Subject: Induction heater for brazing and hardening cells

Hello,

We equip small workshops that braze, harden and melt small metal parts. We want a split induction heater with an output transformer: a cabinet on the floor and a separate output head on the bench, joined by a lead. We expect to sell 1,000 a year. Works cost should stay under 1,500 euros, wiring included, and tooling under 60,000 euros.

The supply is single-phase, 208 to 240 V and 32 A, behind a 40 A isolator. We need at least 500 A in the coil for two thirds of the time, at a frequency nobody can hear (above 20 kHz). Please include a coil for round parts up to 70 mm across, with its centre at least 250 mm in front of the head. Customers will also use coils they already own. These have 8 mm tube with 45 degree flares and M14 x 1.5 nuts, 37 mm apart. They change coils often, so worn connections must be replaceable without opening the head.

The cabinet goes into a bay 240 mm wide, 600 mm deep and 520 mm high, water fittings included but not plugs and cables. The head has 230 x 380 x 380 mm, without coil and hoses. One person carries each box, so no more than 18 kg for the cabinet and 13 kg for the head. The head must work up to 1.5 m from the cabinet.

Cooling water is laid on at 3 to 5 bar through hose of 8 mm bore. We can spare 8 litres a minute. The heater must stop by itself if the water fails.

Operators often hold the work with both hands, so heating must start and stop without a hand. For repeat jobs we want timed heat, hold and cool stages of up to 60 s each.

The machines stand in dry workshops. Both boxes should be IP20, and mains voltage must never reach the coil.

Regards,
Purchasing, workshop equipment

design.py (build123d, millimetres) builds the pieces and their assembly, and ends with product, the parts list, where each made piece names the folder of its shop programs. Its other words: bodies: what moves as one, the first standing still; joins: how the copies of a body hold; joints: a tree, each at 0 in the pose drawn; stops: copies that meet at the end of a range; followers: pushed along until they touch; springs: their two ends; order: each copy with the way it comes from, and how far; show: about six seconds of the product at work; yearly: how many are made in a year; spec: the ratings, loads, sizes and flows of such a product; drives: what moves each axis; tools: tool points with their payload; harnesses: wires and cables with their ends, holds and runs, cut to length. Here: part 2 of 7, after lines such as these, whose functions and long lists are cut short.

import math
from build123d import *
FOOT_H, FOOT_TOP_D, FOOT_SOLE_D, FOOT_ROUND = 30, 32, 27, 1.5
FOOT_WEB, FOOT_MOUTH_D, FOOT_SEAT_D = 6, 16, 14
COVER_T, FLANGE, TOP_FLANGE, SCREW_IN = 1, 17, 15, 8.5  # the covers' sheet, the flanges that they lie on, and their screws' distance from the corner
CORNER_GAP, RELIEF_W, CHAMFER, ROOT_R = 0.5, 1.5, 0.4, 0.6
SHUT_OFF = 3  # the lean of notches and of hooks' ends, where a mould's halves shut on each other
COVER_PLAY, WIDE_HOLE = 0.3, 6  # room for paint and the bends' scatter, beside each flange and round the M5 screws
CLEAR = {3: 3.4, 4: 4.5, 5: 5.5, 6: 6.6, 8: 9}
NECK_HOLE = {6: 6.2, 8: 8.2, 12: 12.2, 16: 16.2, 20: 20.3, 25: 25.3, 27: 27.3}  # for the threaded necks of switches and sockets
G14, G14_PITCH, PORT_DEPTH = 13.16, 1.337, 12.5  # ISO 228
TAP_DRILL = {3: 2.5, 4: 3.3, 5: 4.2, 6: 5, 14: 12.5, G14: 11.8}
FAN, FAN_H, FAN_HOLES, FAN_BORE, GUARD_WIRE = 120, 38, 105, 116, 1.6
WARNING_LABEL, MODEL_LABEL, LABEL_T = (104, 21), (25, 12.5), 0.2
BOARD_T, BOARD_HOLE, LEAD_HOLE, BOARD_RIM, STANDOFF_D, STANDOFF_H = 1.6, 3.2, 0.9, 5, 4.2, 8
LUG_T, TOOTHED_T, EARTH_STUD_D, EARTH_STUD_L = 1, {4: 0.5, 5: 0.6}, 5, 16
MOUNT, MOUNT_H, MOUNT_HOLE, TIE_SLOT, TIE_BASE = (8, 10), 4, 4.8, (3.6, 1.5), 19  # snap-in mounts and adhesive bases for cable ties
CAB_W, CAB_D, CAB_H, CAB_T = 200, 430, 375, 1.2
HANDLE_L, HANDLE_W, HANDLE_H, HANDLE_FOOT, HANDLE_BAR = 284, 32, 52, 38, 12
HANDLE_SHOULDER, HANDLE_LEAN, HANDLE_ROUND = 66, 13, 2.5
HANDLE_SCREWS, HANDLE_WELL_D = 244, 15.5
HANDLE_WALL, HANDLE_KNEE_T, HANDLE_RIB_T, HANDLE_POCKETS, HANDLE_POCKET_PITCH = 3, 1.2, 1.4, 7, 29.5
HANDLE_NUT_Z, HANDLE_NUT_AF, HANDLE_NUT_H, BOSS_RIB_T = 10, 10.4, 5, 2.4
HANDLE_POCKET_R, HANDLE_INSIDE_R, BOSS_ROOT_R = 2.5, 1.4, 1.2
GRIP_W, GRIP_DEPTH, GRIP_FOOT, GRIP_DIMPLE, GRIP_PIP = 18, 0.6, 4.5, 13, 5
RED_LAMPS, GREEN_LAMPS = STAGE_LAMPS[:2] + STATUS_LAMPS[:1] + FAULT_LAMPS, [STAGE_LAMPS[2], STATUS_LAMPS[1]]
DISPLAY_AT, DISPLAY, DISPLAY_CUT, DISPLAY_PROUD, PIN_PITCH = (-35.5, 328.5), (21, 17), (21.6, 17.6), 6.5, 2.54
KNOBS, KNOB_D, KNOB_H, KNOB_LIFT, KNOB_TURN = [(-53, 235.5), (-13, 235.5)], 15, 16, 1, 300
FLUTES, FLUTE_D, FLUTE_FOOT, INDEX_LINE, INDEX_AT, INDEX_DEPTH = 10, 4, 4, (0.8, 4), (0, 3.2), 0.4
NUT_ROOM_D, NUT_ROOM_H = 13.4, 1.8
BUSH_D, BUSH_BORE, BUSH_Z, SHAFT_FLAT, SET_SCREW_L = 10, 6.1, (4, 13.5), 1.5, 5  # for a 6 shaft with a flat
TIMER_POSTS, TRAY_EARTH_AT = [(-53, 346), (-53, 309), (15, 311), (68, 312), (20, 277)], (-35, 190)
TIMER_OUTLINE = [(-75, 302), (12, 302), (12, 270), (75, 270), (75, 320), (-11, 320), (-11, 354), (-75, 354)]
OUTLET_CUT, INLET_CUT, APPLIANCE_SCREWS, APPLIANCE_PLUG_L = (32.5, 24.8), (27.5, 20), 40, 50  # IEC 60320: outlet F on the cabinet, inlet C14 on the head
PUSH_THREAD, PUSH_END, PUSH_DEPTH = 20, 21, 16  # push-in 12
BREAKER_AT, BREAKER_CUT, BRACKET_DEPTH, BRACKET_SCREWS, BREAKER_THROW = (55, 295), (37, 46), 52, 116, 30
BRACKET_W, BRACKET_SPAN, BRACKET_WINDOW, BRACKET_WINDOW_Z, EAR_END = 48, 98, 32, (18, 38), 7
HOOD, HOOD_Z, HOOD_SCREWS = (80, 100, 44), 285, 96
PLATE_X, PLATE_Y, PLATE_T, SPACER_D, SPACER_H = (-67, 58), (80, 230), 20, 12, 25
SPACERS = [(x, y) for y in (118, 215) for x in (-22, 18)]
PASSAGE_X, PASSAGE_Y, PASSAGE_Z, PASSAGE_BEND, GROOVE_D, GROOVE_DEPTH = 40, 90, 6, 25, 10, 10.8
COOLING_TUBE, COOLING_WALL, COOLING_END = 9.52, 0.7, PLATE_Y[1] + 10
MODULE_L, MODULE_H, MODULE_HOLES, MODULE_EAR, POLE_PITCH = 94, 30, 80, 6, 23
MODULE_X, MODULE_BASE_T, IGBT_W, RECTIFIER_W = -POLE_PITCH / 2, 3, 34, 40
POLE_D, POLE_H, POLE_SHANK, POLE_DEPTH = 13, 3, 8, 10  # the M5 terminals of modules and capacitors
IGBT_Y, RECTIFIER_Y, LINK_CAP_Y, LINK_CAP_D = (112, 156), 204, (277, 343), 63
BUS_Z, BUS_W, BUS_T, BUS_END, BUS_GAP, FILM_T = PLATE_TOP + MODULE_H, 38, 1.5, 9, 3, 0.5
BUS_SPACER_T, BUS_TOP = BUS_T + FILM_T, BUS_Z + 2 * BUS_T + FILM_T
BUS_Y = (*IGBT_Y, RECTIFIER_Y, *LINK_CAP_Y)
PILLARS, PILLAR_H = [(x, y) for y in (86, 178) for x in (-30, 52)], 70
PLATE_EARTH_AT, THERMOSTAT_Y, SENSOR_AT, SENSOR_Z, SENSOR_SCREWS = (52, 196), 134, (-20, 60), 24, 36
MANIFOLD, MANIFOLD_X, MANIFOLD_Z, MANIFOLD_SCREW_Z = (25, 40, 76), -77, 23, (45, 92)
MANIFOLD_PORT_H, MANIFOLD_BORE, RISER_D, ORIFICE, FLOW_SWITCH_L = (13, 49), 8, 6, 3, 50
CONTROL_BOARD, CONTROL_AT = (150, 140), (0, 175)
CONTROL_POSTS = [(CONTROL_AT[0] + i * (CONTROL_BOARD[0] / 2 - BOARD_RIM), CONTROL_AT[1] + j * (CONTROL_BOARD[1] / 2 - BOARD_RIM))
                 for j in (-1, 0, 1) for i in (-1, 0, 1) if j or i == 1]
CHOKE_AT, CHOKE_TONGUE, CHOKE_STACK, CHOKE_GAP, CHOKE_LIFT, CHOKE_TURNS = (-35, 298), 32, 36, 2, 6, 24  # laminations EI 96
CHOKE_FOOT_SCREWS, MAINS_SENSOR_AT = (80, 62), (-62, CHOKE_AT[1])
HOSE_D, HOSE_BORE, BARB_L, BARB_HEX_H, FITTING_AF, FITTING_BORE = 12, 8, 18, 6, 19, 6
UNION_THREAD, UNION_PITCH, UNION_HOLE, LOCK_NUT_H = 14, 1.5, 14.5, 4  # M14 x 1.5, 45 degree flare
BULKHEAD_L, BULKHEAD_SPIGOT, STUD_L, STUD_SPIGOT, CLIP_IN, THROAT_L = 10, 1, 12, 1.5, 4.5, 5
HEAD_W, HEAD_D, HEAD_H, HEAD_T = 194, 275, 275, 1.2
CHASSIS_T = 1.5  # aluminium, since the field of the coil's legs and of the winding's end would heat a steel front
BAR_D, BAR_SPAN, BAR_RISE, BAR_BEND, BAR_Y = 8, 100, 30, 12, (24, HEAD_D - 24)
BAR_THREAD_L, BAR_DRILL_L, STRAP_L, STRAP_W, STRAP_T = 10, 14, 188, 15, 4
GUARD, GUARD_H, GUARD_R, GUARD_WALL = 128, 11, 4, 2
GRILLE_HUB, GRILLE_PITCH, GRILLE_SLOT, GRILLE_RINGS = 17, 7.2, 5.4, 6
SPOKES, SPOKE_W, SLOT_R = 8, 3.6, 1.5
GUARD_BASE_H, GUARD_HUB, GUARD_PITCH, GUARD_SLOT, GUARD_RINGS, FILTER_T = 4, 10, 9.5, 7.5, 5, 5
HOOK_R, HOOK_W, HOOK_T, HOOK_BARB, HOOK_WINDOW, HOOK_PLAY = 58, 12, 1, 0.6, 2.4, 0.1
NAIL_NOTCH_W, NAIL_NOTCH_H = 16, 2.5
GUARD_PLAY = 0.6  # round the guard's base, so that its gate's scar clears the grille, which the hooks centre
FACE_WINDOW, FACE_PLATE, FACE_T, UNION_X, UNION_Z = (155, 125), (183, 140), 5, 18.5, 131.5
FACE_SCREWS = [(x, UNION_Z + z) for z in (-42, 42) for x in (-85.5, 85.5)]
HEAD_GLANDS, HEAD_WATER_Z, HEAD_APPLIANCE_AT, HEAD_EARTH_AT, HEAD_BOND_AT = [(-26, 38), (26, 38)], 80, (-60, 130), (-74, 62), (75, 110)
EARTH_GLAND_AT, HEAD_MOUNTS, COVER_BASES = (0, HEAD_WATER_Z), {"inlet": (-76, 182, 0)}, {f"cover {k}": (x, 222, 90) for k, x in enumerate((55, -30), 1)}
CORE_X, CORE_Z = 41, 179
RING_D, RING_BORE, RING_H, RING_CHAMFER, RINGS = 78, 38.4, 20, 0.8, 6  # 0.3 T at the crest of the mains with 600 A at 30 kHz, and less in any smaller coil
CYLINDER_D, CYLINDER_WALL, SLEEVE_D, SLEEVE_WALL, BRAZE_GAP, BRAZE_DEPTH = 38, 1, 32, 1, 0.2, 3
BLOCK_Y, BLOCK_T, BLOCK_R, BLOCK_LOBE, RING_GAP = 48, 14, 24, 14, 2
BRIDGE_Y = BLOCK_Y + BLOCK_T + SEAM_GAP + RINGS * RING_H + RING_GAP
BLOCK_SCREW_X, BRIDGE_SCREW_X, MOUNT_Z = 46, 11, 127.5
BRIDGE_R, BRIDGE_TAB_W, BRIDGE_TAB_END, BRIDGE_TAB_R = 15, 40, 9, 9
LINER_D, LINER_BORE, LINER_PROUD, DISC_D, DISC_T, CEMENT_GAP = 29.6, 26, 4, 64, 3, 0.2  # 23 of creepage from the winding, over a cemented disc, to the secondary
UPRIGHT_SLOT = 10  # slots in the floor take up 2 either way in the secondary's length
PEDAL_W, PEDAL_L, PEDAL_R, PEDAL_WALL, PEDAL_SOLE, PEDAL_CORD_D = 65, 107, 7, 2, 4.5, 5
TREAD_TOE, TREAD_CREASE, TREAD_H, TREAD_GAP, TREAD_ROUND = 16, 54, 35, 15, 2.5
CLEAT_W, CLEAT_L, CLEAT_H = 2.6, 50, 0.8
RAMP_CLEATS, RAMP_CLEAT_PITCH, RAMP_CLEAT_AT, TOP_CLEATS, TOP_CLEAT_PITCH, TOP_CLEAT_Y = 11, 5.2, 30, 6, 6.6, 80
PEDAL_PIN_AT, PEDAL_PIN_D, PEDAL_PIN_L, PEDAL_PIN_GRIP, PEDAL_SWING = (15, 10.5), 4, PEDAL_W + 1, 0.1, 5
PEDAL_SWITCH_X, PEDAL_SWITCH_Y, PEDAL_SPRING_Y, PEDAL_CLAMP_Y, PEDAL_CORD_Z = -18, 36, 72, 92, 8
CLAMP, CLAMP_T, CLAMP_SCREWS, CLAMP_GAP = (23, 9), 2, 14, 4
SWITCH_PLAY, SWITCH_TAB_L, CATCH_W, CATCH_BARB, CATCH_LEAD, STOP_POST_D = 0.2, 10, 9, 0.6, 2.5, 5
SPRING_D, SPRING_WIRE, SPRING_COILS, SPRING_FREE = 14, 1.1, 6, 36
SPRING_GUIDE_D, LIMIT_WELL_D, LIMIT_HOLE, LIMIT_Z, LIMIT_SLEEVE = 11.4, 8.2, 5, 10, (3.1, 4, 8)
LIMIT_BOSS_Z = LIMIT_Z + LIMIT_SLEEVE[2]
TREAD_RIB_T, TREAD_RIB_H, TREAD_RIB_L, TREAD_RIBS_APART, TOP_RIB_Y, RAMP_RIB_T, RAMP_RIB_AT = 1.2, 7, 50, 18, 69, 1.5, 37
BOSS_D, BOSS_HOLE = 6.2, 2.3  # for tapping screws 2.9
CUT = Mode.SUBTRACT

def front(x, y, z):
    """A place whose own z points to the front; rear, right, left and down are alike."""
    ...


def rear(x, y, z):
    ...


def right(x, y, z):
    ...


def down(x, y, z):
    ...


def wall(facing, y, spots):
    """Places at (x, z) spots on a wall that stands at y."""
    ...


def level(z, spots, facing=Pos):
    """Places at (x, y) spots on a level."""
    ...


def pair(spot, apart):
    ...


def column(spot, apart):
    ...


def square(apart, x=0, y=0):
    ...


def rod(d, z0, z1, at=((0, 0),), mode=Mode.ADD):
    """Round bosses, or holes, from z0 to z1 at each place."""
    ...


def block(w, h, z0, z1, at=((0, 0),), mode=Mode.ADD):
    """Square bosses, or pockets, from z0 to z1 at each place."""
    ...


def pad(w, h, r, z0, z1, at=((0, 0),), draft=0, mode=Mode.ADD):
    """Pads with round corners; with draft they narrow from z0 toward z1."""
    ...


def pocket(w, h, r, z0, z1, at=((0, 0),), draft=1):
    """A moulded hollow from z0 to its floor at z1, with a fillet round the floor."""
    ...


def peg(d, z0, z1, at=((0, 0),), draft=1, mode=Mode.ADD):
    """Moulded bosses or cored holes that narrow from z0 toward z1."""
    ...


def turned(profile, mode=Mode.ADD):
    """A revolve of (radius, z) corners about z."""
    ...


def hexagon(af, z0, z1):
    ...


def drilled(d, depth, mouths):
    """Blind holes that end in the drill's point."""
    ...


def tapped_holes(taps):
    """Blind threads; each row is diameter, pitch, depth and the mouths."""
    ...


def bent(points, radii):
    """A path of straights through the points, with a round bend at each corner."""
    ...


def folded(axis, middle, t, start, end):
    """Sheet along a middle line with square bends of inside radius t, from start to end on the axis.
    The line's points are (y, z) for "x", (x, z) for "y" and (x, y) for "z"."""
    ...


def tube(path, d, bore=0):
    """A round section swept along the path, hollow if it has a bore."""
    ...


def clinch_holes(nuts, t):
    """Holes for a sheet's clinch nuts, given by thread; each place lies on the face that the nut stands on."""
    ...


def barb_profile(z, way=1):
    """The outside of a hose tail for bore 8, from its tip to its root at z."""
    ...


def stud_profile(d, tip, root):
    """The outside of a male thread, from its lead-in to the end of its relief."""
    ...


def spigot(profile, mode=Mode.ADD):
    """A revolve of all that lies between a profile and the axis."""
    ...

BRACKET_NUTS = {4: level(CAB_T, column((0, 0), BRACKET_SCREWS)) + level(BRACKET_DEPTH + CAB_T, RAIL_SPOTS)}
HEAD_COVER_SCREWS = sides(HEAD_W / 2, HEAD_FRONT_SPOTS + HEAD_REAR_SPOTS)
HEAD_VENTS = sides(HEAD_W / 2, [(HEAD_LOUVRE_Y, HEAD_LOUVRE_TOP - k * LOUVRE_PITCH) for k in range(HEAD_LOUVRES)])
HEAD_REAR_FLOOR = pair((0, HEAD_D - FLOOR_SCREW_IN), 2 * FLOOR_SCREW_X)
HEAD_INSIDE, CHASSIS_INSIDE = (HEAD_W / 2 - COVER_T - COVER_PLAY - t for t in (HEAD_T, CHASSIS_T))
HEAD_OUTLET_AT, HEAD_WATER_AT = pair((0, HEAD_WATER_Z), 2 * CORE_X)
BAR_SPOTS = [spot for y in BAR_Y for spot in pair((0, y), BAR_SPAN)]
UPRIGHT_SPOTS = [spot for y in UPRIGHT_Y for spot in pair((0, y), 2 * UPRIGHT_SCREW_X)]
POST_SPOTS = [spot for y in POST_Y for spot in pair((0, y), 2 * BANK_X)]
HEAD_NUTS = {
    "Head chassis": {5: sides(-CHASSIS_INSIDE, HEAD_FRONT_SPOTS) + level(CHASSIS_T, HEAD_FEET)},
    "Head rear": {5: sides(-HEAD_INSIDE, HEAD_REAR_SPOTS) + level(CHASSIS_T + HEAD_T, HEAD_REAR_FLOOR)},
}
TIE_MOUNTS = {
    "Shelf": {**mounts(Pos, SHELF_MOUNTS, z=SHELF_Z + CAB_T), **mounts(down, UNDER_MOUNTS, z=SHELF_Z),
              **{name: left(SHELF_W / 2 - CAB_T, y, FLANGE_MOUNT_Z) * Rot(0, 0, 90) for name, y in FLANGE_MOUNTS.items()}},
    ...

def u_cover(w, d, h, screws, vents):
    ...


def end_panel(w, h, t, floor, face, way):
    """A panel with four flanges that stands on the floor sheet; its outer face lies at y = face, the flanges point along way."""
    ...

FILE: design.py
def make_breaker_bracket():
    ear, leg, low, high = BRACKET_SCREWS / 2 + EAR_END, BRACKET_SPAN / 2, CAB_T / 2, BRACKET_DEPTH + CAB_T / 2
    with BuildPart() as bracket:
        folded("x", [(-ear, low), (-leg, low), (-leg, high), (leg, high), (leg, low), (ear, low)], CAB_T, -BRACKET_W / 2, BRACKET_W / 2)
        block(BRACKET_WINDOW, 2 * ear, *BRACKET_WINDOW_Z, mode=CUT)  # windows for the wires
        clinch_holes(BRACKET_NUTS, CAB_T)
    return bracket.part


def make_terminal_hood():
    t, (w, h, deep) = HEAD_T, HOOD
    x, y, top, ear, relief = (w - t) / 2, (h - t) / 2, deep - t / 2, HOOD_SCREWS / 2 + EAR_END, 2 * t + CORNER_GAP
    with BuildPart() as hood:
        folded("y", [(-ear, t / 2), (-x, t / 2), (-x, top), (x, top), (x, t / 2), (ear, t / 2)], t, relief - h / 2, h / 2 - relief)
        folded("x", [(-y, 0), (-y, top), (y, top), (y, 0)], t, relief - w / 2, w / 2 - relief)
        rod(CLEAR[4], 0, t, pair((0, 0), HOOD_SCREWS), CUT)
        rod(NECK_HOLE[25], -t, 0, [front(0, -h / 2, deep / 2)], CUT)
    return hood.part


def make_head_cover():
    with BuildPart() as cover:
        u_cover(HEAD_W, HEAD_D, HEAD_H, HEAD_COVER_SCREWS, HEAD_VENTS)
        for d, spots in ((CLEAR[5], BAR_SPOTS), (CLEAR[4], square(FAN_HOLES, 0, HEAD_D / 2)), (FAN_BORE, [(0, HEAD_D / 2)])):
            rod(d, HEAD_H - COVER_T, HEAD_H, spots, CUT)
    return cover.part


def make_head_chassis():
    """Front and floor are one sheet."""
    t, x, top = CHASSIS_T, CHASSIS_INSIDE + CHASSIS_T / 2, HEAD_H - COVER_T - CHASSIS_T / 2
    inner = CHASSIS_INSIDE - t - 0.2
    with BuildPart() as chassis:
        folded("x", [(HEAD_D, t / 2), (t / 2, t / 2), (t / 2, top), (TOP_FLANGE, top)], t, -inner, inner)
        folded("z", [(-x, FLANGE), (-x, t / 2), (x, t / 2), (x, FLANGE)], t, 2 * t + 0.2, top - 1.5 * t - 0.2)
        folded("y", [(-x, FLANGE), (-x, t / 2), (x, t / 2), (x, FLANGE)], t, FLANGE + CORNER_GAP, HEAD_D - FLANGE - CORNER_GAP)
        block(*FACE_WINDOW, -t, 0, [front(0, 0, UNION_Z)], CUT)
        rod(CLEAR[5], -t, 0, wall(front, 0, FACE_SCREWS), CUT)
        rod(CLEAR[5], 0, t, HEAD_REAR_FLOOR, CUT)
        rod(CLEAR[8], 0, t, POST_SPOTS, CUT)
        with BuildSketch(), Locations(*UPRIGHT_SPOTS):
            SlotOverall(UPRIGHT_SLOT, WIDE_HOLE, rotation=90)
        extrude(amount=t, mode=CUT)
        clinch_holes(HEAD_NUTS["Head chassis"], t)
    return chassis.part


def make_head_rear():
    holes = {NECK_HOLE[PUSH_THREAD]: [HEAD_WATER_AT, *HEAD_GLANDS, EARTH_GLAND_AT], UNION_HOLE: [HEAD_OUTLET_AT], EARTH_STUD_D: [HEAD_EARTH_AT, HEAD_BOND_AT],
             CLEAR[3]: pair(HEAD_APPLIANCE_AT, APPLIANCE_SCREWS)}
    with BuildPart() as panel:
        end_panel(HEAD_W, HEAD_H, HEAD_T, CHASSIS_T, HEAD_D, -1)
        for d, spots in holes.items():
            rod(d, -HEAD_T, 0, wall(rear, HEAD_D, spots), CUT)
        block(*INLET_CUT, -HEAD_T, 0, wall(rear, HEAD_D, [HEAD_APPLIANCE_AT]), CUT)
        rod(MOUNT_HOLE, -HEAD_T, 0, TIE_MOUNTS["Head rear"].values(), CUT)
        clinch_holes(HEAD_NUTS["Head rear"], HEAD_T)
    return panel.part


def make_warning_label():
    with BuildPart() as label:
        pad(*WARNING_LABEL, 1, 0, LABEL_T)
    return label.part


def make_model_label():
    with BuildPart() as label:
        pad(*MODEL_LABEL, 1, 0, LABEL_T)
    return label.part


# ---------------------------------------------------------------- handles, feet, guard, knob


def arch(end, shoulder, top, lean):
    """The side outline of the carry handle or of its opening: feet at +-end, level between +-shoulder."""
    with BuildSketch(Plane.YZ) as outline:
        with BuildLine():
            for way in (-1, 1):
                Bezier((way * end, 0), (way * (end - lean), 0.66 * top), (way * (shoulder + 0.58 * (end - shoulder)), top), (way * shoulder, top))
            Line((-shoulder, top), (shoulder, top))
            Line((-end, 0), (end, 0))
        make_face()
    return outline.sketch


HANDLE_HOLES = column((0, 0), HANDLE_SCREWS)


def handle_back(sunk=0):
    return arch(HANDLE_L / 2 - sunk, HANDLE_SHOULDER, HANDLE_H - sunk, HANDLE_LEAN)


def handle_opening(eased=0):
    return arch(HANDLE_L / 2 - HANDLE_FOOT + eased, HANDLE_SHOULDER + 6, HANDLE_H - HANDLE_BAR + eased, 1.5)


def handle_cell(length, at):  # one pocket, rounded where its walls meet the handle's back
    with BuildPart() as cell:
        pad(HANDLE_W - 2 * HANDLE_WALL, length, HANDLE_POCKET_R, 0, HANDLE_H, [at], draft=0.6)
        extrude(Pos(-HANDLE_W / 2, 0) * handle_back(HANDLE_WALL), HANDLE_W, dir=(1, 0, 0), mode=Mode.INTERSECT)
        roof = [edge for face in cell.faces() if face.normal_at().Z > 0.1 for edge in face.edges()]
        fillet([edge for edge in roof if roof.count(edge) == 1 and edge.center().Z > 1], HANDLE_INSIDE_R)
    return cell.part


def handle_foot_cell(at, hole):  # it leaves a boss round the screw, its nut and the well, with a rib to each wall
    room = handle_cell(HANDLE_FOOT, at)
    with BuildPart() as boss:
        spigot([(5.9, 0), (6, HANDLE_NUT_Z / 2), (9.4, HANDLE_NUT_Z + HANDLE_WALL), (9.9, HANDLE_H)])
    with BuildPart() as cell:
        add(room)
        with Locations(hole):
            add(boss.part, mode=CUT)
        fillet(cell.faces().filter_by(GeomType.EXTRUSION)[0].inner_wires()[0].edges(), BOSS_ROOT_R)
        pad(HANDLE_FOOT - 2, BOSS_RIB_T, 0.6, HANDLE_H, HANDLE_NUT_Z + HANDLE_NUT_H - 1, [Pos(*hole) * Rot(0, 0, turn) for turn in (0, 90)], draft=0.6, mode=CUT)
    return cell.part


def handle_pockets():
    grip, feet = GridLocations(0, HANDLE_POCKET_PITCH, 1, HANDLE_POCKETS).locations, column((0, 0), HANDLE_L - HANDLE_FOOT + 2 * HANDLE_KNEE_T)
    return [handle_cell(HANDLE_POCKET_PITCH - HANDLE_RIB_T, at) for at in grip] + [handle_foot_cell(at, hole) for at, hole in zip(feet, HANDLE_HOLES)]

def make_carry_handle():
    narrow, pockets = HANDLE_W / 2 - (HANDLE_H + 1) * math.tan(math.radians(1)), handle_pockets()
    with BuildPart() as strip:  # the sunk grip strip along the back, with the sprue's pip in a dimple at its middle; without its leather grain
        pad(GRIP_W, HANDLE_L + 10, 1, HANDLE_H + 1, 0, draft=1)
        extrude(handle_back(GRIP_DEPTH), HANDLE_W, both=True, mode=CUT)
        peg(GRIP_DIMPLE, HANDLE_H, HANDLE_H - 2 * GRIP_DEPTH, draft=30)
        peg(GRIP_PIP, HANDLE_H - 2 * GRIP_DEPTH, HANDLE_H + 1, mode=CUT)
    with BuildPart() as recesses:  # the strip ends in a deeper field on each foot
        pad(GRIP_W - 2, 4 * GRIP_FOOT, 0.5, HANDLE_H / 3, 0, column((0, 0), HANDLE_L + 2 * GRIP_FOOT), draft=1)
        extrude(handle_back(2 * GRIP_DEPTH), HANDLE_W, both=True, mode=CUT)
    with BuildPart() as handle:
        extrude(handle_back(), HANDLE_W, both=True)
        extrude(handle_opening(), HANDLE_W, both=True, mode=CUT)
        with BuildSketch(Plane.XZ):
            Polygon((-HANDLE_W / 2, 0), (HANDLE_W / 2, 0), (narrow, HANDLE_H + 1), (-narrow, HANDLE_H + 1), align=None)
        extrude(amount=HANDLE_L, both=True, mode=Mode.INTERSECT)
        fillet([e for e in handle.edges() if abs(e.center().X) > narrow - 1 and e.center().Z > 1], HANDLE_ROUND)
        add(strip.part, mode=CUT)
        add(recesses.part, mode=CUT)
        add(pockets, mode=CUT)
        peg(HANDLE_WELL_D, HANDLE_H, HANDLE_NUT_Z + HANDLE_NUT_H, HANDLE_HOLES, mode=CUT)
        with BuildSketch(Plane.XY.offset(HANDLE_NUT_Z + HANDLE_NUT_H)), Locations(*HANDLE_HOLES):
            RegularPolygon(HANDLE_NUT_AF / 2, 6, major_radius=False)
        extrude(amount=-HANDLE_NUT_H, taper=1, mode=CUT)
        rod(CLEAR[6], 0, HANDLE_NUT_Z, HANDLE_HOLES, CUT)
    return handle.part


BAR_PATH = bent([(way * BAR_SPAN / 2, 0, z) for way, z in ((-1, 0), (-1, BAR_RISE), (1, BAR_RISE), (1, 0))], BAR_BEND)


def make_bar_handle():
    with BuildPart() as handle:
        tube(BAR_PATH, BAR_D)
        rod(TAP_DRILL[5], 0, BAR_DRILL_L, pair((0, 0), BAR_SPAN), CUT)
        rod(5, 0, BAR_THREAD_L, pair((0, 0), BAR_SPAN), CUT)
    return handle.part


def make_handle_strap():  # leads a bar handle's pull out to the cover's sides
    with BuildPart() as strap:
        block(STRAP_L, STRAP_W, 0, STRAP_T)
        rod(CLEAR[5], 0, STRAP_T, pair((0, 0), BAR_SPAN), CUT)
    return strap.part


def make_foot():
    """Hangs from z = 0; the screw and washer sit deep in its hollow."""
    with BuildPart() as foot:
        turned([(CLEAR[5] / 2, 0), (FOOT_TOP_D / 2, 0), (FOOT_SOLE_D / 2, -FOOT_H), (FOOT_MOUTH_D / 2, -FOOT_H), (FOOT_SEAT_D / 2, -FOOT_WEB), (CLEAR[5] / 2, -FOOT_WEB)])
        fillet(foot.edges().filter_by(GeomType.CIRCLE).group_by(Axis.Z)[0], FOOT_ROUND)
    return foot.part


def grille_slots(z0, z1, hub, pitch, width, rings):
    """Rings of slots round a hub, between straight spokes."""
    with BuildSketch(Plane.XY.offset(z0)) as slots:
        for k in reversed(range(rings)):
            Circle(hub + k * pitch + width)
            Circle(hub + k * pitch, mode=CUT)
        for k in range(SPOKES // 2):
            Rectangle(GUARD, SPOKE_W, rotation=360 * k / SPOKES, mode=CUT)
        fillet(slots.vertices(), SLOT_R)
    extrude(slots.sketch, z1 - z0, mode=CUT)


GUARD_BASE = GUARD - 2 * (GUARD_WALL + GUARD_PLAY)
GUARD_HOOKS, HOOK_LEDGE = [Rot(0, 0, 180 / SPOKES + 90 * k) * Pos(HOOK_R, 0) for k in range(4)], GUARD_BASE_H - GUARD_WALL
HOOK_TIP_Z = HOOK_LEDGE - HOOK_BARB + HOOK_PLAY
NAIL_NOTCHES = [Rot(0, 0, turn) * Pos(GUARD / 2, GUARD_HOOKS[0].position.Y) for turn in (90, 180)]


def hook_taper():
    """Keeps what lies between the leaning ends of a grille's hook."""
    pad(HOOK_W, HOOK_W, 1, GUARD_H - GUARD_WALL, 0, draft=SHUT_OFF, mode=Mode.INTERSECT)


def nail_notches(mode):  # beside the rear and left hooks
    pad(4 * GUARD_WALL, NAIL_NOTCH_W, 0.5, 0, NAIL_NOTCH_H, NAIL_NOTCHES, SHUT_OFF, mode)


def make_fan_grille():
    under = GUARD_H - GUARD_WALL
    with BuildPart() as hook:  # its barb slopes at 45 degrees, so that a pull frees it, and is moulded through the outer slot
        with BuildSketch(Plane.XZ):
            Polygon((0, under), (-HOOK_PLAY, HOOK_LEDGE), (-HOOK_BARB, HOOK_TIP_Z), (0.1, 0.3), (HOOK_T, 0.3), (HOOK_T + 0.5, under), align=None)
        extrude(amount=HOOK_W, both=True)
        hook_taper()
    with BuildPart() as grille:
        pad(GUARD, GUARD, GUARD_R, 0, GUARD_H, draft=2)
        fillet(grille.edges().group_by(Axis.Z)[-1], 1)
        pocket(GUARD - 2 * GUARD_WALL, GUARD - 2 * GUARD_WALL, GUARD_R - GUARD_WALL, 0, under, draft=2)
        grille_slots(under, GUARD_H, GRILLE_HUB, GRILLE_PITCH, GRILLE_SLOT, GRILLE_RINGS)
        nail_notches(CUT)
        with Locations(*GUARD_HOOKS):
            add(hook.part)
    return grille.part


def make_guard_base():
    with BuildPart() as base:
        pad(GUARD_BASE, GUARD_BASE, GUARD_R - 1, 0, GUARD_BASE_H, draft=2)
        pocket(GUARD_BASE - 2 * GUARD_WALL, GUARD_BASE - 2 * GUARD_WALL, 1.5, 0, HOOK_LEDGE, draft=2)
        peg(9, HOOK_LEDGE, 0, square(FAN_HOLES), draft=2)
        grille_slots(0, GUARD_BASE_H, GUARD_HUB, GUARD_PITCH, GUARD_SLOT, GUARD_RINGS)  # too narrow for a finger when the grille is off
        block(HOOK_WINDOW, HOOK_W, 0, GUARD_BASE_H, [place * Pos(HOOK_WINDOW / 2 - HOOK_PLAY, 0) for place in GUARD_HOOKS], CUT)
        with Locations(*[(x, y, GUARD_BASE_H) for x, y in square(FAN_HOLES)]):
            CounterSinkHole(CLEAR[4] / 2, 4.48, counter_sink_angle=90)
    return base.part


def make_fan_filter():
    with BuildPart() as mat:
        rod(2 * HOOK_R, 0, FILTER_T)
    return mat.part


BUSH_TAP = front(0, -BUSH_D / 2, sum(BUSH_Z) / 2)


def make_knob():
    with BuildPart() as knob:
        turned([(0, 0), (KNOB_D / 2 + 1, 0), (KNOB_D / 2 + 0.8, 2.5), (KNOB_D / 2, 3.5), (KNOB_D / 2 - 1, KNOB_H - 0.6), (KNOB_D / 2 - 1.6, KNOB_H), (0, KNOB_H)])
        peg(FLUTE_D, KNOB_H, FLUTE_FOOT, PolarLocations(KNOB_D / 2 + 0.5, FLUTES).locations, draft=4, mode=CUT)
        peg(NUT_ROOM_D, 0, NUT_ROOM_H, mode=CUT)
        peg(BUSH_D + 0.4, 0, BUSH_Z[0], mode=CUT)
        rod(BUSH_D, *BUSH_Z, mode=CUT)
        rod(CLEAR[3], -BUSH_D / 2, KNOB_D, [BUSH_TAP], CUT)  # way in for the set screw
        block(*INDEX_LINE, KNOB_H - INDEX_DEPTH, KNOB_H, [INDEX_AT], CUT)
    return knob.part


def make_knob_bush():
    with BuildPart() as bush:
        rod(BUSH_D, *BUSH_Z)
        rod(BUSH_BORE, *BUSH_Z, mode=CUT)
        rod(3, -BUSH_D / 2, 0, [BUSH_TAP], CUT)
    return bush.part


# ---------------------------------------------------------------- pedal

PEDAL_BOX = (PEDAL_W - 2 * PEDAL_WALL - 1.6, PEDAL_L - 14)  # the base's wall, inside the tread's skirt
PEDAL_FLOOR, TREAD_UNDER, SWITCH_BODY, PLUNGER_H = 2.5, TREAD_H - PEDAL_WALL, (10.3, 28, 16), 2.7
PEDAL_BOX_END = (PEDAL_L + PEDAL_BOX[1]) / 2
RAMP_SLOPE = math.atan2(TREAD_H - TREAD_TOE, TREAD_CREASE)
SWITCH_MIDDLE, CLAMP_SPOTS, CLAMP_Z = PEDAL_SWITCH_Y + 9, pair((0, PEDAL_CLAMP_Y), CLAMP_SCREWS), PEDAL_CORD_Z + CLAMP_GAP / 2
SKIRT_Z, SPRING_AT, SWITCH_AT = PEDAL_SOLE + 0.3, [(0, PEDAL_SPRING_Y)], [(PEDAL_SWITCH_X, SWITCH_MIDDLE)]
TREAD_SKIRT = [(-1, SKIRT_Z), (PEDAL_R, SKIRT_Z), (PEDAL_L + 1, TREAD_GAP)]  # it just clears the sole ahead of the pin, and rises behind it
PLUNGER_TOP, CATCH_Z = (PEDAL_FLOOR + SWITCH_BODY[2] + rise for rise in (PLUNGER_H, SWITCH_PLAY))


def side_cut(corners):
    """Keeps what lies inside a side outline of (y, z) corners."""
    extrude(Face(Wire.make_polygon([(0, y, z) for y, z in corners])), PEDAL_W, both=True, mode=Mode.INTERSECT)


def under_ramp(y, depth):
    """The height of a line that runs so far, plumb, under the ramp's face."""
    return TREAD_TOE + y * math.tan(RAMP_SLOPE) - depth


def pressed(y, z):
    """Where a point of the tread lies when it is pressed home."""
    return tuple((Vector(y, z) - PEDAL_PIN_AT).rotate(Axis.Z, -PEDAL_SWING) + PEDAL_PIN_AT)[:2]


def tread_hollow():
    with BuildPart() as hollow:
        pad(PEDAL_W - 2 * PEDAL_WALL, PEDAL_L - 2 * PEDAL_WALL, PEDAL_R - PEDAL_WALL, PEDAL_SOLE, TREAD_H, [(0, PEDAL_L / 2)], draft=1)
        side_cut([(0, 0), (PEDAL_L, 0), (PEDAL_L, TREAD_UNDER), (TREAD_CREASE, TREAD_UNDER), (0, TREAD_TOE - PEDAL_WALL)])
        fillet([e for e in hollow.edges() if e.bounding_box().min.Z > PEDAL_SOLE + 1 and abs(e.center().Y - TREAD_CREASE) > 1], ROOT_R)
    return hollow.part


def cord_notch(mode):  # in the tread's skirt, over the cord
    pad(10, 8, 1, 0, TREAD_GAP + 6, [(0, PEDAL_L - 1)], SHUT_OFF, mode)


def make_pedal_tread():
    hollow, ramp = tread_hollow(), Pos(0, 0, TREAD_TOE) * Rot(math.degrees(RAMP_SLOPE), 0, 0)
    with BuildPart() as cleat:
        pad(CLEAT_W, CLEAT_L, 1.2, -0.3, CLEAT_H, draft=30)
    with BuildPart() as ramp_rib:
        pad(RAMP_RIB_T, TREAD_RIB_L, 0.5, -1, -TREAD_RIB_H, draft=1)
    with BuildPart() as webs:  # from the hinge to the spring's seat, and across the finger and that seat
        with Locations(ramp), Locations(*pair((0, RAMP_RIB_AT), TREAD_RIBS_APART)):
            add(ramp_rib.part)
        pad(TREAD_RIB_T, TREAD_RIB_L, 0.4, TREAD_UNDER, TREAD_UNDER - TREAD_RIB_H, pair((0, TOP_RIB_Y), TREAD_RIBS_APART), draft=1)
        pad(TREAD_RIB_L, TREAD_RIB_T, 0.4, TREAD_UNDER, TREAD_UNDER - TREAD_RIB_H, column(*SPRING_AT, TREAD_RIBS_APART), draft=1)
        pad(TREAD_RIB_L, TREAD_RIB_T, 0.4, under_ramp(PEDAL_SWITCH_Y, 1), PLUNGER_TOP + 1, [(0, PEDAL_SWITCH_Y)], draft=1)
        add(hollow, mode=Mode.INTERSECT)
    with BuildPart() as tread:
        pad(PEDAL_W, PEDAL_L, PEDAL_R, PEDAL_SOLE, TREAD_H + 1, [(0, PEDAL_L / 2)], draft=1)
        side_cut([(0, 0), (PEDAL_L, 0), (PEDAL_L, TREAD_H), (TREAD_CREASE, TREAD_H), (0, TREAD_TOE)])
        fillet([e for e in tread.edges() if e.bounding_box().min.Z > TREAD_TOE - 1 and abs(e.center().Y - TREAD_CREASE) > 1], TREAD_ROUND)
        add(hollow, mode=CUT)
        side_cut([*TREAD_SKIRT, (PEDAL_L + 1, 2 * TREAD_H), (-1, 2 * TREAD_H)])
        with Locations(ramp * Pos(0, RAMP_CLEAT_AT)), GridLocations(RAMP_CLEAT_PITCH, 0, RAMP_CLEATS, 1):
            add(cleat.part)
        with Locations(Pos(0, TOP_CLEAT_Y, TREAD_H) * Rot(0, 0, 90)), GridLocations(TOP_CLEAT_PITCH, 0, TOP_CLEATS, 1):
            add(cleat.part)
        peg(4, under_ramp(PEDAL_SWITCH_Y, 1), PLUNGER_TOP, [(PEDAL_SWITCH_X, PEDAL_SWITCH_Y)])  # finger on the switch
        add(webs.part)
        # The limit screw's boss, with four fins that centre the spring
        peg(BOSS_D, TREAD_UNDER, LIMIT_BOSS_Z, SPRING_AT)
        pad(SPRING_GUIDE_D, TREAD_RIB_T, 0.4, TREAD_UNDER, TREAD_UNDER - 3, [Pos(0, PEDAL_SPRING_Y) * Rot(0, 0, turn) for turn in (-45, 45)], draft=2)
        peg(BOSS_HOLE, LIMIT_BOSS_Z, TREAD_UNDER + ROOT_R, SPRING_AT, draft=0.6, mode=CUT)
        cord_notch(CUT)
        rod(PEDAL_PIN_D + 0.2, -PEDAL_W, PEDAL_W, [right(0, *PEDAL_PIN_AT)], CUT)
    return tread.part


def catch_taper():
    """Keeps what lies between the leaning ends of the switch's catches."""
    root, tip = CATCH_W / 2, CATCH_W / 2 - TREAD_H * math.tan(math.radians(SHUT_OFF))
    side_cut([(SWITCH_MIDDLE + y, z) for y, z in ((-root, 0), (root, 0), (tip, TREAD_H), (-tip, TREAD_H))])


def catch_window():
    """The room between the switch's two catches, cored through the sole."""
    with BuildPart() as window:
        pad(SWITCH_BODY[0] + 4 * SWITCH_PLAY, 2 * CATCH_W, 0.4, 0, CATCH_Z, SWITCH_AT, draft=0.6)
        catch_taper()
    return window.part


def pedal_base_moulding():
    middle, window, throat = [(0, PEDAL_L / 2)], catch_window(), SWITCH_BODY[0] / 2 - CATCH_BARB
    lead_in = [(throat, CATCH_Z), (throat, CATCH_Z + 0.5), (throat + CATCH_LEAD / 2, CATCH_Z + CATCH_LEAD)]
    wall_top = [pressed(PEDAL_L, TREAD_UNDER), *(pressed(y, under_ramp(y, PEDAL_WALL)) for y in (TREAD_CREASE, TREAD_CREASE / 2))]  # the pressed tread lies on it
    with BuildPart() as posts:  # they stop the ramp's ribs beside the switch, which so takes none of the foot's weight
        peg(STOP_POST_D, PEDAL_FLOOR, TREAD_UNDER, pair((0, PEDAL_SWITCH_Y), TREAD_RIBS_APART))
        side_cut([(0, 0), (TREAD_CREASE, 0), *(pressed(y, under_ramp(y, TREAD_RIB_H / math.cos(RAMP_SLOPE))) for y in (TREAD_CREASE, 0))])
    with BuildPart() as catches:
        pad(SWITCH_BODY[0] + 4, 2 * CATCH_W, 0.6, PEDAL_FLOOR, CATCH_Z + CATCH_LEAD, SWITCH_AT, draft=1)
        catch_taper()
    with BuildPart() as base:
        pad(PEDAL_W, PEDAL_L, PEDAL_R, 0, PEDAL_SOLE, middle, draft=1)
        # Wall, switch pocket with its catches, cord saddle, and the spring's guide with a well for the limit screw's head
        pad(*PEDAL_BOX, 4, PEDAL_SOLE, TREAD_UNDER, middle, draft=1)
        pocket(PEDAL_BOX[0] - 2 * PEDAL_WALL - 1, PEDAL_BOX[1] - 2 * PEDAL_WALL - 1, 2, TREAD_UNDER, PEDAL_FLOOR, middle)
        side_cut([(-1, 0), (PEDAL_L + 1, 0), *wall_top, (-1, TREAD_TOE - 4)])
        pad(SWITCH_BODY[0] + 4, SWITCH_BODY[1] + 4, 1, PEDAL_FLOOR, PEDAL_FLOOR + 3, SWITCH_AT, draft=1)
        add(catches.part)
        block(SWITCH_BODY[0] + 2 * SWITCH_PLAY, SWITCH_BODY[1] + 2 * SWITCH_PLAY, PEDAL_FLOOR, PEDAL_FLOOR + 3, SWITCH_AT, CUT)
        add(window, mode=CUT)
        with BuildSketch(Plane.XZ.offset(-SWITCH_MIDDLE)), Locations((PEDAL_SWITCH_X, 0)):
            Polygon(*lead_in, *[(-x, z) for x, z in reversed(lead_in)], align=None)
        extrude(amount=CATCH_W, both=True, mode=CUT)
        peg(SPRING_GUIDE_D, PEDAL_FLOOR, LIMIT_Z + PEDAL_WALL, SPRING_AT, draft=2)
        peg(LIMIT_WELL_D, 0, LIMIT_Z, SPRING_AT, mode=CUT)
        rod(LIMIT_HOLE, LIMIT_Z, LIMIT_Z + PEDAL_WALL, SPRING_AT, CUT)
        add(posts.part)
        peg(BOSS_D, PEDAL_FLOOR, CLAMP_Z, CLAMP_SPOTS)
        block(10, 2, PEDAL_FLOOR, PEDAL_CORD_Z - CLAMP_GAP / 2, [(0, PEDAL_CLAMP_Y)])
        rod(BOSS_HOLE, PEDAL_FLOOR - 0.8, CLAMP_Z, CLAMP_SPOTS, CUT)
    return base.part


def make_pedal_base():
    moulding = pedal_base_moulding()
    with BuildPart() as base:
        add(moulding)
        rod(PEDAL_CORD_D + 0.5, -4, 1, [rear(0, PEDAL_BOX_END, PEDAL_CORD_Z)], CUT)
        rod(PEDAL_PIN_D - PEDAL_PIN_GRIP, -PEDAL_W, PEDAL_W, [right(0, *PEDAL_PIN_AT)], CUT)
    return base.part


def make_pedal_pin():  # its trailing end is knurled where it sits in the base's wall; drawn plain
    with BuildPart() as pin:
        rod(PEDAL_PIN_D, -PEDAL_PIN_L / 2, PEDAL_PIN_L / 2)
        chamfer(pin.edges().filter_by(GeomType.CIRCLE), CHAMFER)
    return pin.part


def make_pedal_spring():  # a coil with closed ends, drawn as the room that it takes when fitted
    with BuildPart() as spring:
        rod(SPRING_D, 0, TREAD_UNDER - PEDAL_FLOOR)
        rod(SPRING_D - 2 * SPRING_WIRE, 0, TREAD_UNDER - PEDAL_FLOOR, mode=CUT)
    return spring.part


def make_cord_clamp():
    with BuildPart() as clamp:
        pad(*CLAMP, 2, 0, CLAMP_T)
        rod(CLEAR[3], 0, CLAMP_T, pair((0, 0), CLAMP_SCREWS), CUT)
    return clamp.part


# ---------------------------------------------------------------- inverter

MODULE_SPOTS = [spot for y in (*IGBT_Y, RECTIFIER_Y) for spot in pair((MODULE_X, y), MODULE_HOLES)]
PLATE_SENSOR = right(PLATE_X[1], THERMOSTAT_Y, PLATE_T / 2)
PLATE_TAPS = [(6, 1, 13, [Pos(x, y, PLATE_T) for x, y in MODULE_SPOTS]), (5, 0.8, 10, [*level(0, SPACERS, down), Pos(*PLATE_EARTH_AT, PLATE_T)]),
              (3, 0.5, 8, [Pos(x, y, PLATE_T) for x, y in PILLARS]), (4, 0.7, 7, [PLATE_SENSOR])]
COOLING_PATH = bent([(way * PASSAGE_X, y, PASSAGE_Z) for way, y in ((1, COOLING_END), (1, PASSAGE_Y), (-1, PASSAGE_Y), (-1, COOLING_END))], PASSAGE_BEND)
MANIFOLD_PORTS = [*(front(0, -MANIFOLD[1] / 2, z) for z in MANIFOLD_PORT_H), Pos(0, 0, MANIFOLD[2])]
MANIFOLD_TAPS = [(G14, G14_PITCH, PORT_DEPTH, MANIFOLD_PORTS), (4, 0.7, 8, [rear(0, MANIFOLD[1] / 2, z - MANIFOLD_Z) for z in MANIFOLD_SCREW_Z])]
MANIFOLD_PASSAGES = [(MANIFOLD_BORE, (MANIFOLD[1] + RISER_D) / 2 + 1, MANIFOLD_PORTS[:2]), (RISER_D, MANIFOLD[2] - MANIFOLD_PORT_H[0], MANIFOLD_PORTS[2:])]
HOSE_TAIL, BARB_STUD = barb_profile(BARB_HEX_H), [*stud_profile(G14, -STUD_L, -STUD_SPIGOT), (G14 / 2, -STUD_SPIGOT), (G14 / 2, 0)]
BULKHEAD_STUD = [*barb_profile(-BULKHEAD_L, -1), *stud_profile(UNION_THREAD, -BULKHEAD_L, -BULKHEAD_SPIGOT), (UNION_THREAD / 2, -BULKHEAD_SPIGOT), (UNION_THREAD / 2, 0)]


def make_cold_plate():
    """A round-bottomed groove in its underside takes the cooling tube, so that no water touches the aluminium."""
    with BuildPart() as plate:
        block(PLATE_X[1] - PLATE_X[0], PLATE_Y[1] - PLATE_Y[0], 0, PLATE_T, [(sum(PLATE_X) / 2, sum(PLATE_Y) / 2)])
        with BuildSketch(Plane.XZ.offset(-COOLING_END)) as groove, Locations((PASSAGE_X, 0)):
            SlotOverall(2 * GROOVE_DEPTH, GROOVE_D, rotation=90)
        sweep(groove.sketch, COOLING_PATH, mode=CUT)
        tapped_holes(PLATE_TAPS)
    return plate.part


def make_cooling_tube():
    with BuildPart() as loop:
        tube(COOLING_PATH, COOLING_TUBE, COOLING_TUBE - 2 * COOLING_WALL)
    return loop.part


def make_plate_spacer():
    with BuildPart() as spacer:
        rod(SPACER_D, 0, SPACER_H)
        rod(CLEAR[5], 0, SPACER_H, mode=CUT)
        chamfer(spacer.edges().filter_by(GeomType.CIRCLE), CHAMFER)
    return spacer.part


def make_manifold():
    """The water from the cold plate rises from the lower port to the upper one, which feeds the head, and to the pressure switch on top."""
    with BuildPart() as manifold:
        block(*MANIFOLD[:2], 0, MANIFOLD[2])
        tapped_holes(MANIFOLD_TAPS)
        for passage in MANIFOLD_PASSAGES:
            drilled(*passage)
    return manifold.part


def make_hose_barb():
    """G1/4 male below z = 0, with a spigot that centres its seal; hose tail above the hexagon."""
    with BuildPart() as barb:
        hexagon(FITTING_AF, 0, BARB_HEX_H)
        spigot(BARB_STUD)
        spigot(HOSE_TAIL)
        rod(FITTING_BORE, -STUD_L, BARB_HEX_H + BARB_L, mode=CUT)
    return barb.part


def make_bulkhead_barb():
    """M14 x 1.5 through the panel, a hose tail at each end. The throat in its outer tip, where it can be cleaned, holds the water's pressure up:
    at 2 bar the machine takes 4 litres a minute."""
    with BuildPart() as barb:
        hexagon(FITTING_AF, 0, BARB_HEX_H)
        spigot(BULKHEAD_STUD)
        spigot(HOSE_TAIL)
        drilled(FITTING_BORE, BULKHEAD_L + BARB_HEX_H + 2 * BARB_L - THROAT_L, [down(0, 0, -BULKHEAD_L - BARB_L)])
        rod(ORIFICE, 0, BARB_HEX_H + BARB_L, mode=CUT)
    return barb.part


def make_lock_nut():
    with BuildPart() as nut:
        hexagon(FITTING_AF, 0, LOCK_NUT_H)
        rod(UNION_THREAD, 0, LOCK_NUT_H, mode=CUT)
    return nut.part


# The two bus bars lie one on the other, the upper turned over, with a film between: 35 nH with the capacitors, which rings with the snubbers at 600 kHz.
BUS_L, BUS_AT = BUS_Y[-1] - BUS_Y[0] + 2 * BUS_END, [(0, (BUS_Y[0] + BUS_Y[-1]) / 2)]
MINUS_POLES, PLUS_POLES = ([(way * POLE_PITCH / 2, y) for y in BUS_Y] for way in (-1, 1))


def make_bus_bar():
    with BuildPart() as bar:
        block(BUS_W, BUS_L, 0, BUS_T, BUS_AT)
        block(POLE_D + 2 * BUS_GAP, POLE_D + 2 * BUS_GAP, 0, BUS_T, PLUS_POLES, CUT)
        rod(CLEAR[5], 0, BUS_T, MINUS_POLES, CUT)
    return bar.part


def make_bus_film():
    with BuildPart() as film:
        pad(BUS_W + 2 * BUS_GAP, BUS_L + 2 * BUS_GAP, BUS_GAP, 0, FILM_T, BUS_AT)
        rod(POLE_D + 0.5, 0, FILM_T, MINUS_POLES + PLUS_POLES, CUT)
    return film.part


def make_bus_spacer():
    with BuildPart() as spacer:
        rod(POLE_D, 0, BUS_SPACER_T)
        rod(CLEAR[5], 0, BUS_SPACER_T, mode=CUT)
    return spacer.part


# The line choke, 0.4 mH at 32 A, keeps the inverter's ripple off the mains. Its sheets lie in x and y, from the E's back upward.
CHOKE_LIMB = CHOKE_TONGUE / 2
CHOKE_BOLTS = [(x * CHOKE_LIMB, y * CHOKE_LIMB) for y in (0.5, 4.5) for x in (-2.5, 2.5)]
CHOKE_EYE = [Plane((0, CHOKE_LIMB, 0), x_dir=(1, 0, 0), z_dir=(0, 1, 0)).offset(z) for z in (0, 3)]


def make_choke_core():
    limb, half = CHOKE_LIMB, CHOKE_STACK / 2
    with BuildPart() as core:
        block(6 * limb, 4 * limb, -half, half, [(0, 2 * limb)])
        block(limb, 3 * limb, -half, half, pair((0, 2.5 * limb), 3 * limb), CUT)
        block(2 * limb, 2 * CHOKE_GAP, -half, half, [(0, 4 * limb)], CUT)
        rod(CLEAR[4], -half, half, CHOKE_BOLTS[:2], CUT)
    return core.part


def make_choke_yoke():
    with BuildPart() as yoke:
        block(6 * CHOKE_LIMB, CHOKE_LIMB, -CHOKE_STACK / 2, CHOKE_STACK / 2, [(0, 4.5 * CHOKE_LIMB)])
        rod(CLEAR[4], -CHOKE_STACK / 2, CHOKE_STACK / 2, CHOKE_BOLTS[2:], CUT)
    return yoke.part


def round_the_tongue(plane, inner, outer, length):
    with BuildSketch(plane) as section:
        for build, mode in ((outer, Mode.ADD), (inner, CUT)):
            RectangleRounded(CHOKE_TONGUE + 2 * build, CHOKE_STACK + 2 * build, build + 0.2, mode=mode)
    extrude(section.sketch, length)


def make_choke_former():
    with BuildPart() as former:
        round_the_tongue(CHOKE_EYE[0], 0.1, 2, 3 * CHOKE_LIMB)
    return former.part


def make_choke_winding():  # turns of strip, drawn as the room that they fill
    with BuildPart() as winding:
        round_the_tongue(CHOKE_EYE[1], 2, 12, 3 * CHOKE_LIMB - 6)
    return winding.part

def make_choke_frame():
    limb, z, sole = CHOKE_LIMB, (CHOKE_STACK + CAB_T) / 2, CAB_T / 2 - CHOKE_LIFT
    with BuildPart() as frame:
        folded("x", [(5 * limb, z), (sole, z), (sole, CHOKE_FOOT_SCREWS[1] / 2 + 8)], CAB_T, -3 * limb, 3 * limb)
        block(4 * limb, 3 * limb, 0, CHOKE_STACK, [(0, 2.5 * limb)], CUT)
        rod(CLEAR[4], 0, CHOKE_STACK, CHOKE_BOLTS, CUT)
        rod(CLEAR[4], 0, CAB_T, wall(rear, -CHOKE_LIFT, pair((0, CHOKE_FOOT_SCREWS[1] / 2), CHOKE_FOOT_SCREWS[0])), CUT)
    return frame.part


def make_control_board():
    """Supply, phase-locked loop, current loop, trips and buzzer."""
    with BuildPart() as board:
        pad(*CONTROL_BOARD, 2, 0, BOARD_T, [CONTROL_AT])
        rod(BOARD_HOLE, 0, BOARD_T, CONTROL_POSTS, CUT)
    return board.part


def make_driver_board():
    """Gate amplifiers, pulse transformers and clamps."""
    (x0, y0), (x1, y1) = PILLARS[0], PILLARS[-1]
    with BuildPart() as board:
        pad(x1 - x0 + 2 * BOARD_RIM, y1 - y0 + 2 * BOARD_RIM, 2, 0, BOARD_T, [((x0 + x1) / 2, (y0 + y1) / 2)])
        rod(BOARD_HOLE, 0, BOARD_T, PILLARS, CUT)
    return board.part


DISPLAY_PINS = [(way * k * PIN_PITCH, -way * 2.5 * PIN_PITCH) for way in (1, -1) for k in range(-2, 3)]


def make_timer_board():
    """Seen from the front; it winds between meter and setters, and carries lamps and display."""
    with BuildPart() as board:
        with BuildSketch() as outline:
            Polygon(*TIMER_OUTLINE, align=None)
            fillet(outline.vertices(), 1)
        extrude(amount=BOARD_T)
        rod(BOARD_HOLE, 0, BOARD_T, TIMER_POSTS, CUT)
        rod(LEAD_HOLE, 0, BOARD_T, [spot for lamp in RED_LAMPS + GREEN_LAMPS for spot in pair(lamp, PIN_PITCH)], CUT)
        rod(LEAD_HOLE, 0, BOARD_T, [(DISPLAY_AT[0] + x, DISPLAY_AT[1] + y) for x, y in DISPLAY_PINS], CUT)
    return board.part


# ---------------------------------------------------------------- output transformer and bank
# The secondary is one turn: block, cylinder, bridge, cylinder, block. Water runs between each cylinder and its sleeve.

CROSS_ANGLE = math.degrees(math.atan2(CORE_X - UNION_X, CORE_Z - UNION_Z))
CYLINDER_L, SLEEVE_L = BRIDGE_Y - BLOCK_Y - BLOCK_T + 2 * BRAZE_DEPTH, BRIDGE_Y + BLOCK_T - BLOCK_Y
NIPPLE_Z, NIPPLE_D, NIPPLE_COLLAR, NIPPLE_DRILL_L = CORE_Z - BLOCK_R, 11, 3, 8
STEM_D, STEM_DRILL, CROSS_L, BLOCK_PLUG_L = 14, (7, 9), 53, 7
# The socket for a cylinder, the water gallery and the hole for its sleeve: diameter and depth
JACKET_STEPS = [(CYLINDER_D + BRAZE_GAP, BRAZE_DEPTH), (CYLINDER_D - 2 * CYLINDER_WALL, BLOCK_T - BRAZE_DEPTH), (SLEEVE_D + BRAZE_GAP, BLOCK_T)]
NIPPLE_SEATS = [front(way * CORE_X, NIPPLE_Z, -BLOCK_T / 2) for way in (-1, 1)]
NIPPLE_TAIL = [*barb_profile(NIPPLE_COLLAR), (NIPPLE_D / 2 - CHAMFER, NIPPLE_COLLAR), (NIPPLE_D / 2, NIPPLE_COLLAR - CHAMFER)]
NIPPLE_STEM = [(HOSE_BORE / 2 - 0.2, -BRAZE_DEPTH), (HOSE_BORE / 2, 0.2 - BRAZE_DEPTH), (HOSE_BORE / 2, 0), (NIPPLE_D / 2, 0)]


def cross_drilling(way):
    """The mouth of the drilling from union to jacket, in a block's frame."""
    return Pos(way * UNION_X, UNION_Z, -BLOCK_T / 2) * Rot(0, 0, -way * CROSS_ANGLE) * front(0, -BLOCK_LOBE, 0)


def jacket_seats(places):
    for d, depth in JACKET_STEPS:
        rod(d, -depth, 0, places, CUT)


def belt(circles):
    """The outline drawn taut round (x, y, radius) circles, listed anticlockwise."""
    runs = []
    for (x0, y0, r0), (x1, y1, r1) in zip(circles, circles[1:] + circles[:1]):
        out = math.atan2(y1 - y0, x1 - x0) - math.acos((r0 - r1) / math.hypot(x1 - x0, y1 - y0))
        runs.append(Edge.make_line(*[(x + r * math.cos(out), y + r * math.sin(out)) for x, y, r in ((x0, y0, r0), (x1, y1, r1))]))
    return Face(Wire([*runs, *(Edge.make_tangent_arc(a @ 1, a % 1, b @ 0) for a, b in zip(runs, runs[1:] + runs[:1]))]))


def make_right_terminal_block():
    """Its front face lies at z = 0; x and y are the head's x and z."""
    with BuildPart() as terminal:
        extrude(belt([(UNION_X, UNION_Z, BLOCK_LOBE), (BLOCK_SCREW_X, MOUNT_Z, MOUNT_Z - UNION_Z + BLOCK_LOBE), (CORE_X, CORE_Z, BLOCK_R)]), BLOCK_T, dir=(0, 0, -1))
        jacket_seats([down(CORE_X, CORE_Z, -BLOCK_T)])
        rod(FITTING_BORE, -CROSS_L, 1, [cross_drilling(1)], CUT)
        rod(STEM_D + BRAZE_GAP, -BRAZE_DEPTH, 0, [(UNION_X, UNION_Z)], CUT)
        drilled(*STEM_DRILL, [(UNION_X, UNION_Z)])
        rod(CLEAR[5], -BLOCK_T, 0, [(BLOCK_SCREW_X, MOUNT_Z)], CUT)
    return terminal.part


def make_left_terminal_block():
    other = make_right_terminal_block()
    with BuildPart() as terminal:
        add(other)
        mirror(about=Plane.YZ, mode=Mode.REPLACE)
    return terminal.part


def make_bridge():
    """Its front face lies at z = 0; x and y are the head's x and z."""
    with BuildPart() as bridge:
        with BuildSketch() as outline:
            with Locations((0, CORE_Z)):
                RectangleRounded(2 * (CORE_X + BLOCK_R), 2 * BLOCK_R, BRIDGE_R)
            with Locations((0, MOUNT_Z - BRIDGE_TAB_END)):
                Rectangle(BRIDGE_TAB_W, CORE_Z - MOUNT_Z, align=(Align.CENTER, Align.MIN))
            fillet([v for v in outline.vertices() if abs(v.X) < CORE_X], BRIDGE_TAB_R)
        extrude(amount=-BLOCK_T)
        jacket_seats(pair((0, CORE_Z), 2 * CORE_X))
        rod(HOSE_BORE + BRAZE_GAP, -BRAZE_DEPTH, 0, NIPPLE_SEATS, CUT)
        rod(FITTING_BORE, -NIPPLE_DRILL_L, 0, NIPPLE_SEATS, CUT)
        rod(CLEAR[5], -BLOCK_T, 0, pair((0, MOUNT_Z), 2 * BRIDGE_SCREW_X), CUT)
    return bridge.part


def make_secondary_cylinder():
    with BuildPart() as cylinder:
        rod(CYLINDER_D, 0, CYLINDER_L)
        rod(CYLINDER_D - 2 * CYLINDER_WALL, 0, CYLINDER_L, mode=CUT)
    return cylinder.part


def make_jacket_sleeve():
    with BuildPart() as sleeve:
        rod(SLEEVE_D, 0, SLEEVE_L)
        rod(SLEEVE_D - 2 * SLEEVE_WALL, 0, SLEEVE_L, mode=CUT)
    return sleeve.part


def make_jacket_nipple():
    with BuildPart() as nipple:
        spigot([*NIPPLE_STEM, *reversed(NIPPLE_TAIL)])
        rod(FITTING_BORE, -BRAZE_DEPTH, NIPPLE_COLLAR + BARB_L, mode=CUT)
    return nipple.part


def make_block_plug():
    with BuildPart() as plug:
        rod(FITTING_BORE - BRAZE_GAP, -BLOCK_PLUG_L, 0)
        chamfer(plug.edges().filter_by(GeomType.CIRCLE).sort_by(Axis.Z)[0], CHAMFER)
    return plug.part


def make_ferrite_ring():
    with BuildPart() as ring:
        rod(RING_D, 0, RING_H)
        rod(RING_BORE, 0, RING_H, mode=CUT)
        chamfer(ring.edges().filter_by(GeomType.CIRCLE), RING_CHAMFER)
    return ring.part


LINER_L = SLEEVE_L + 2 * LINER_PROUD
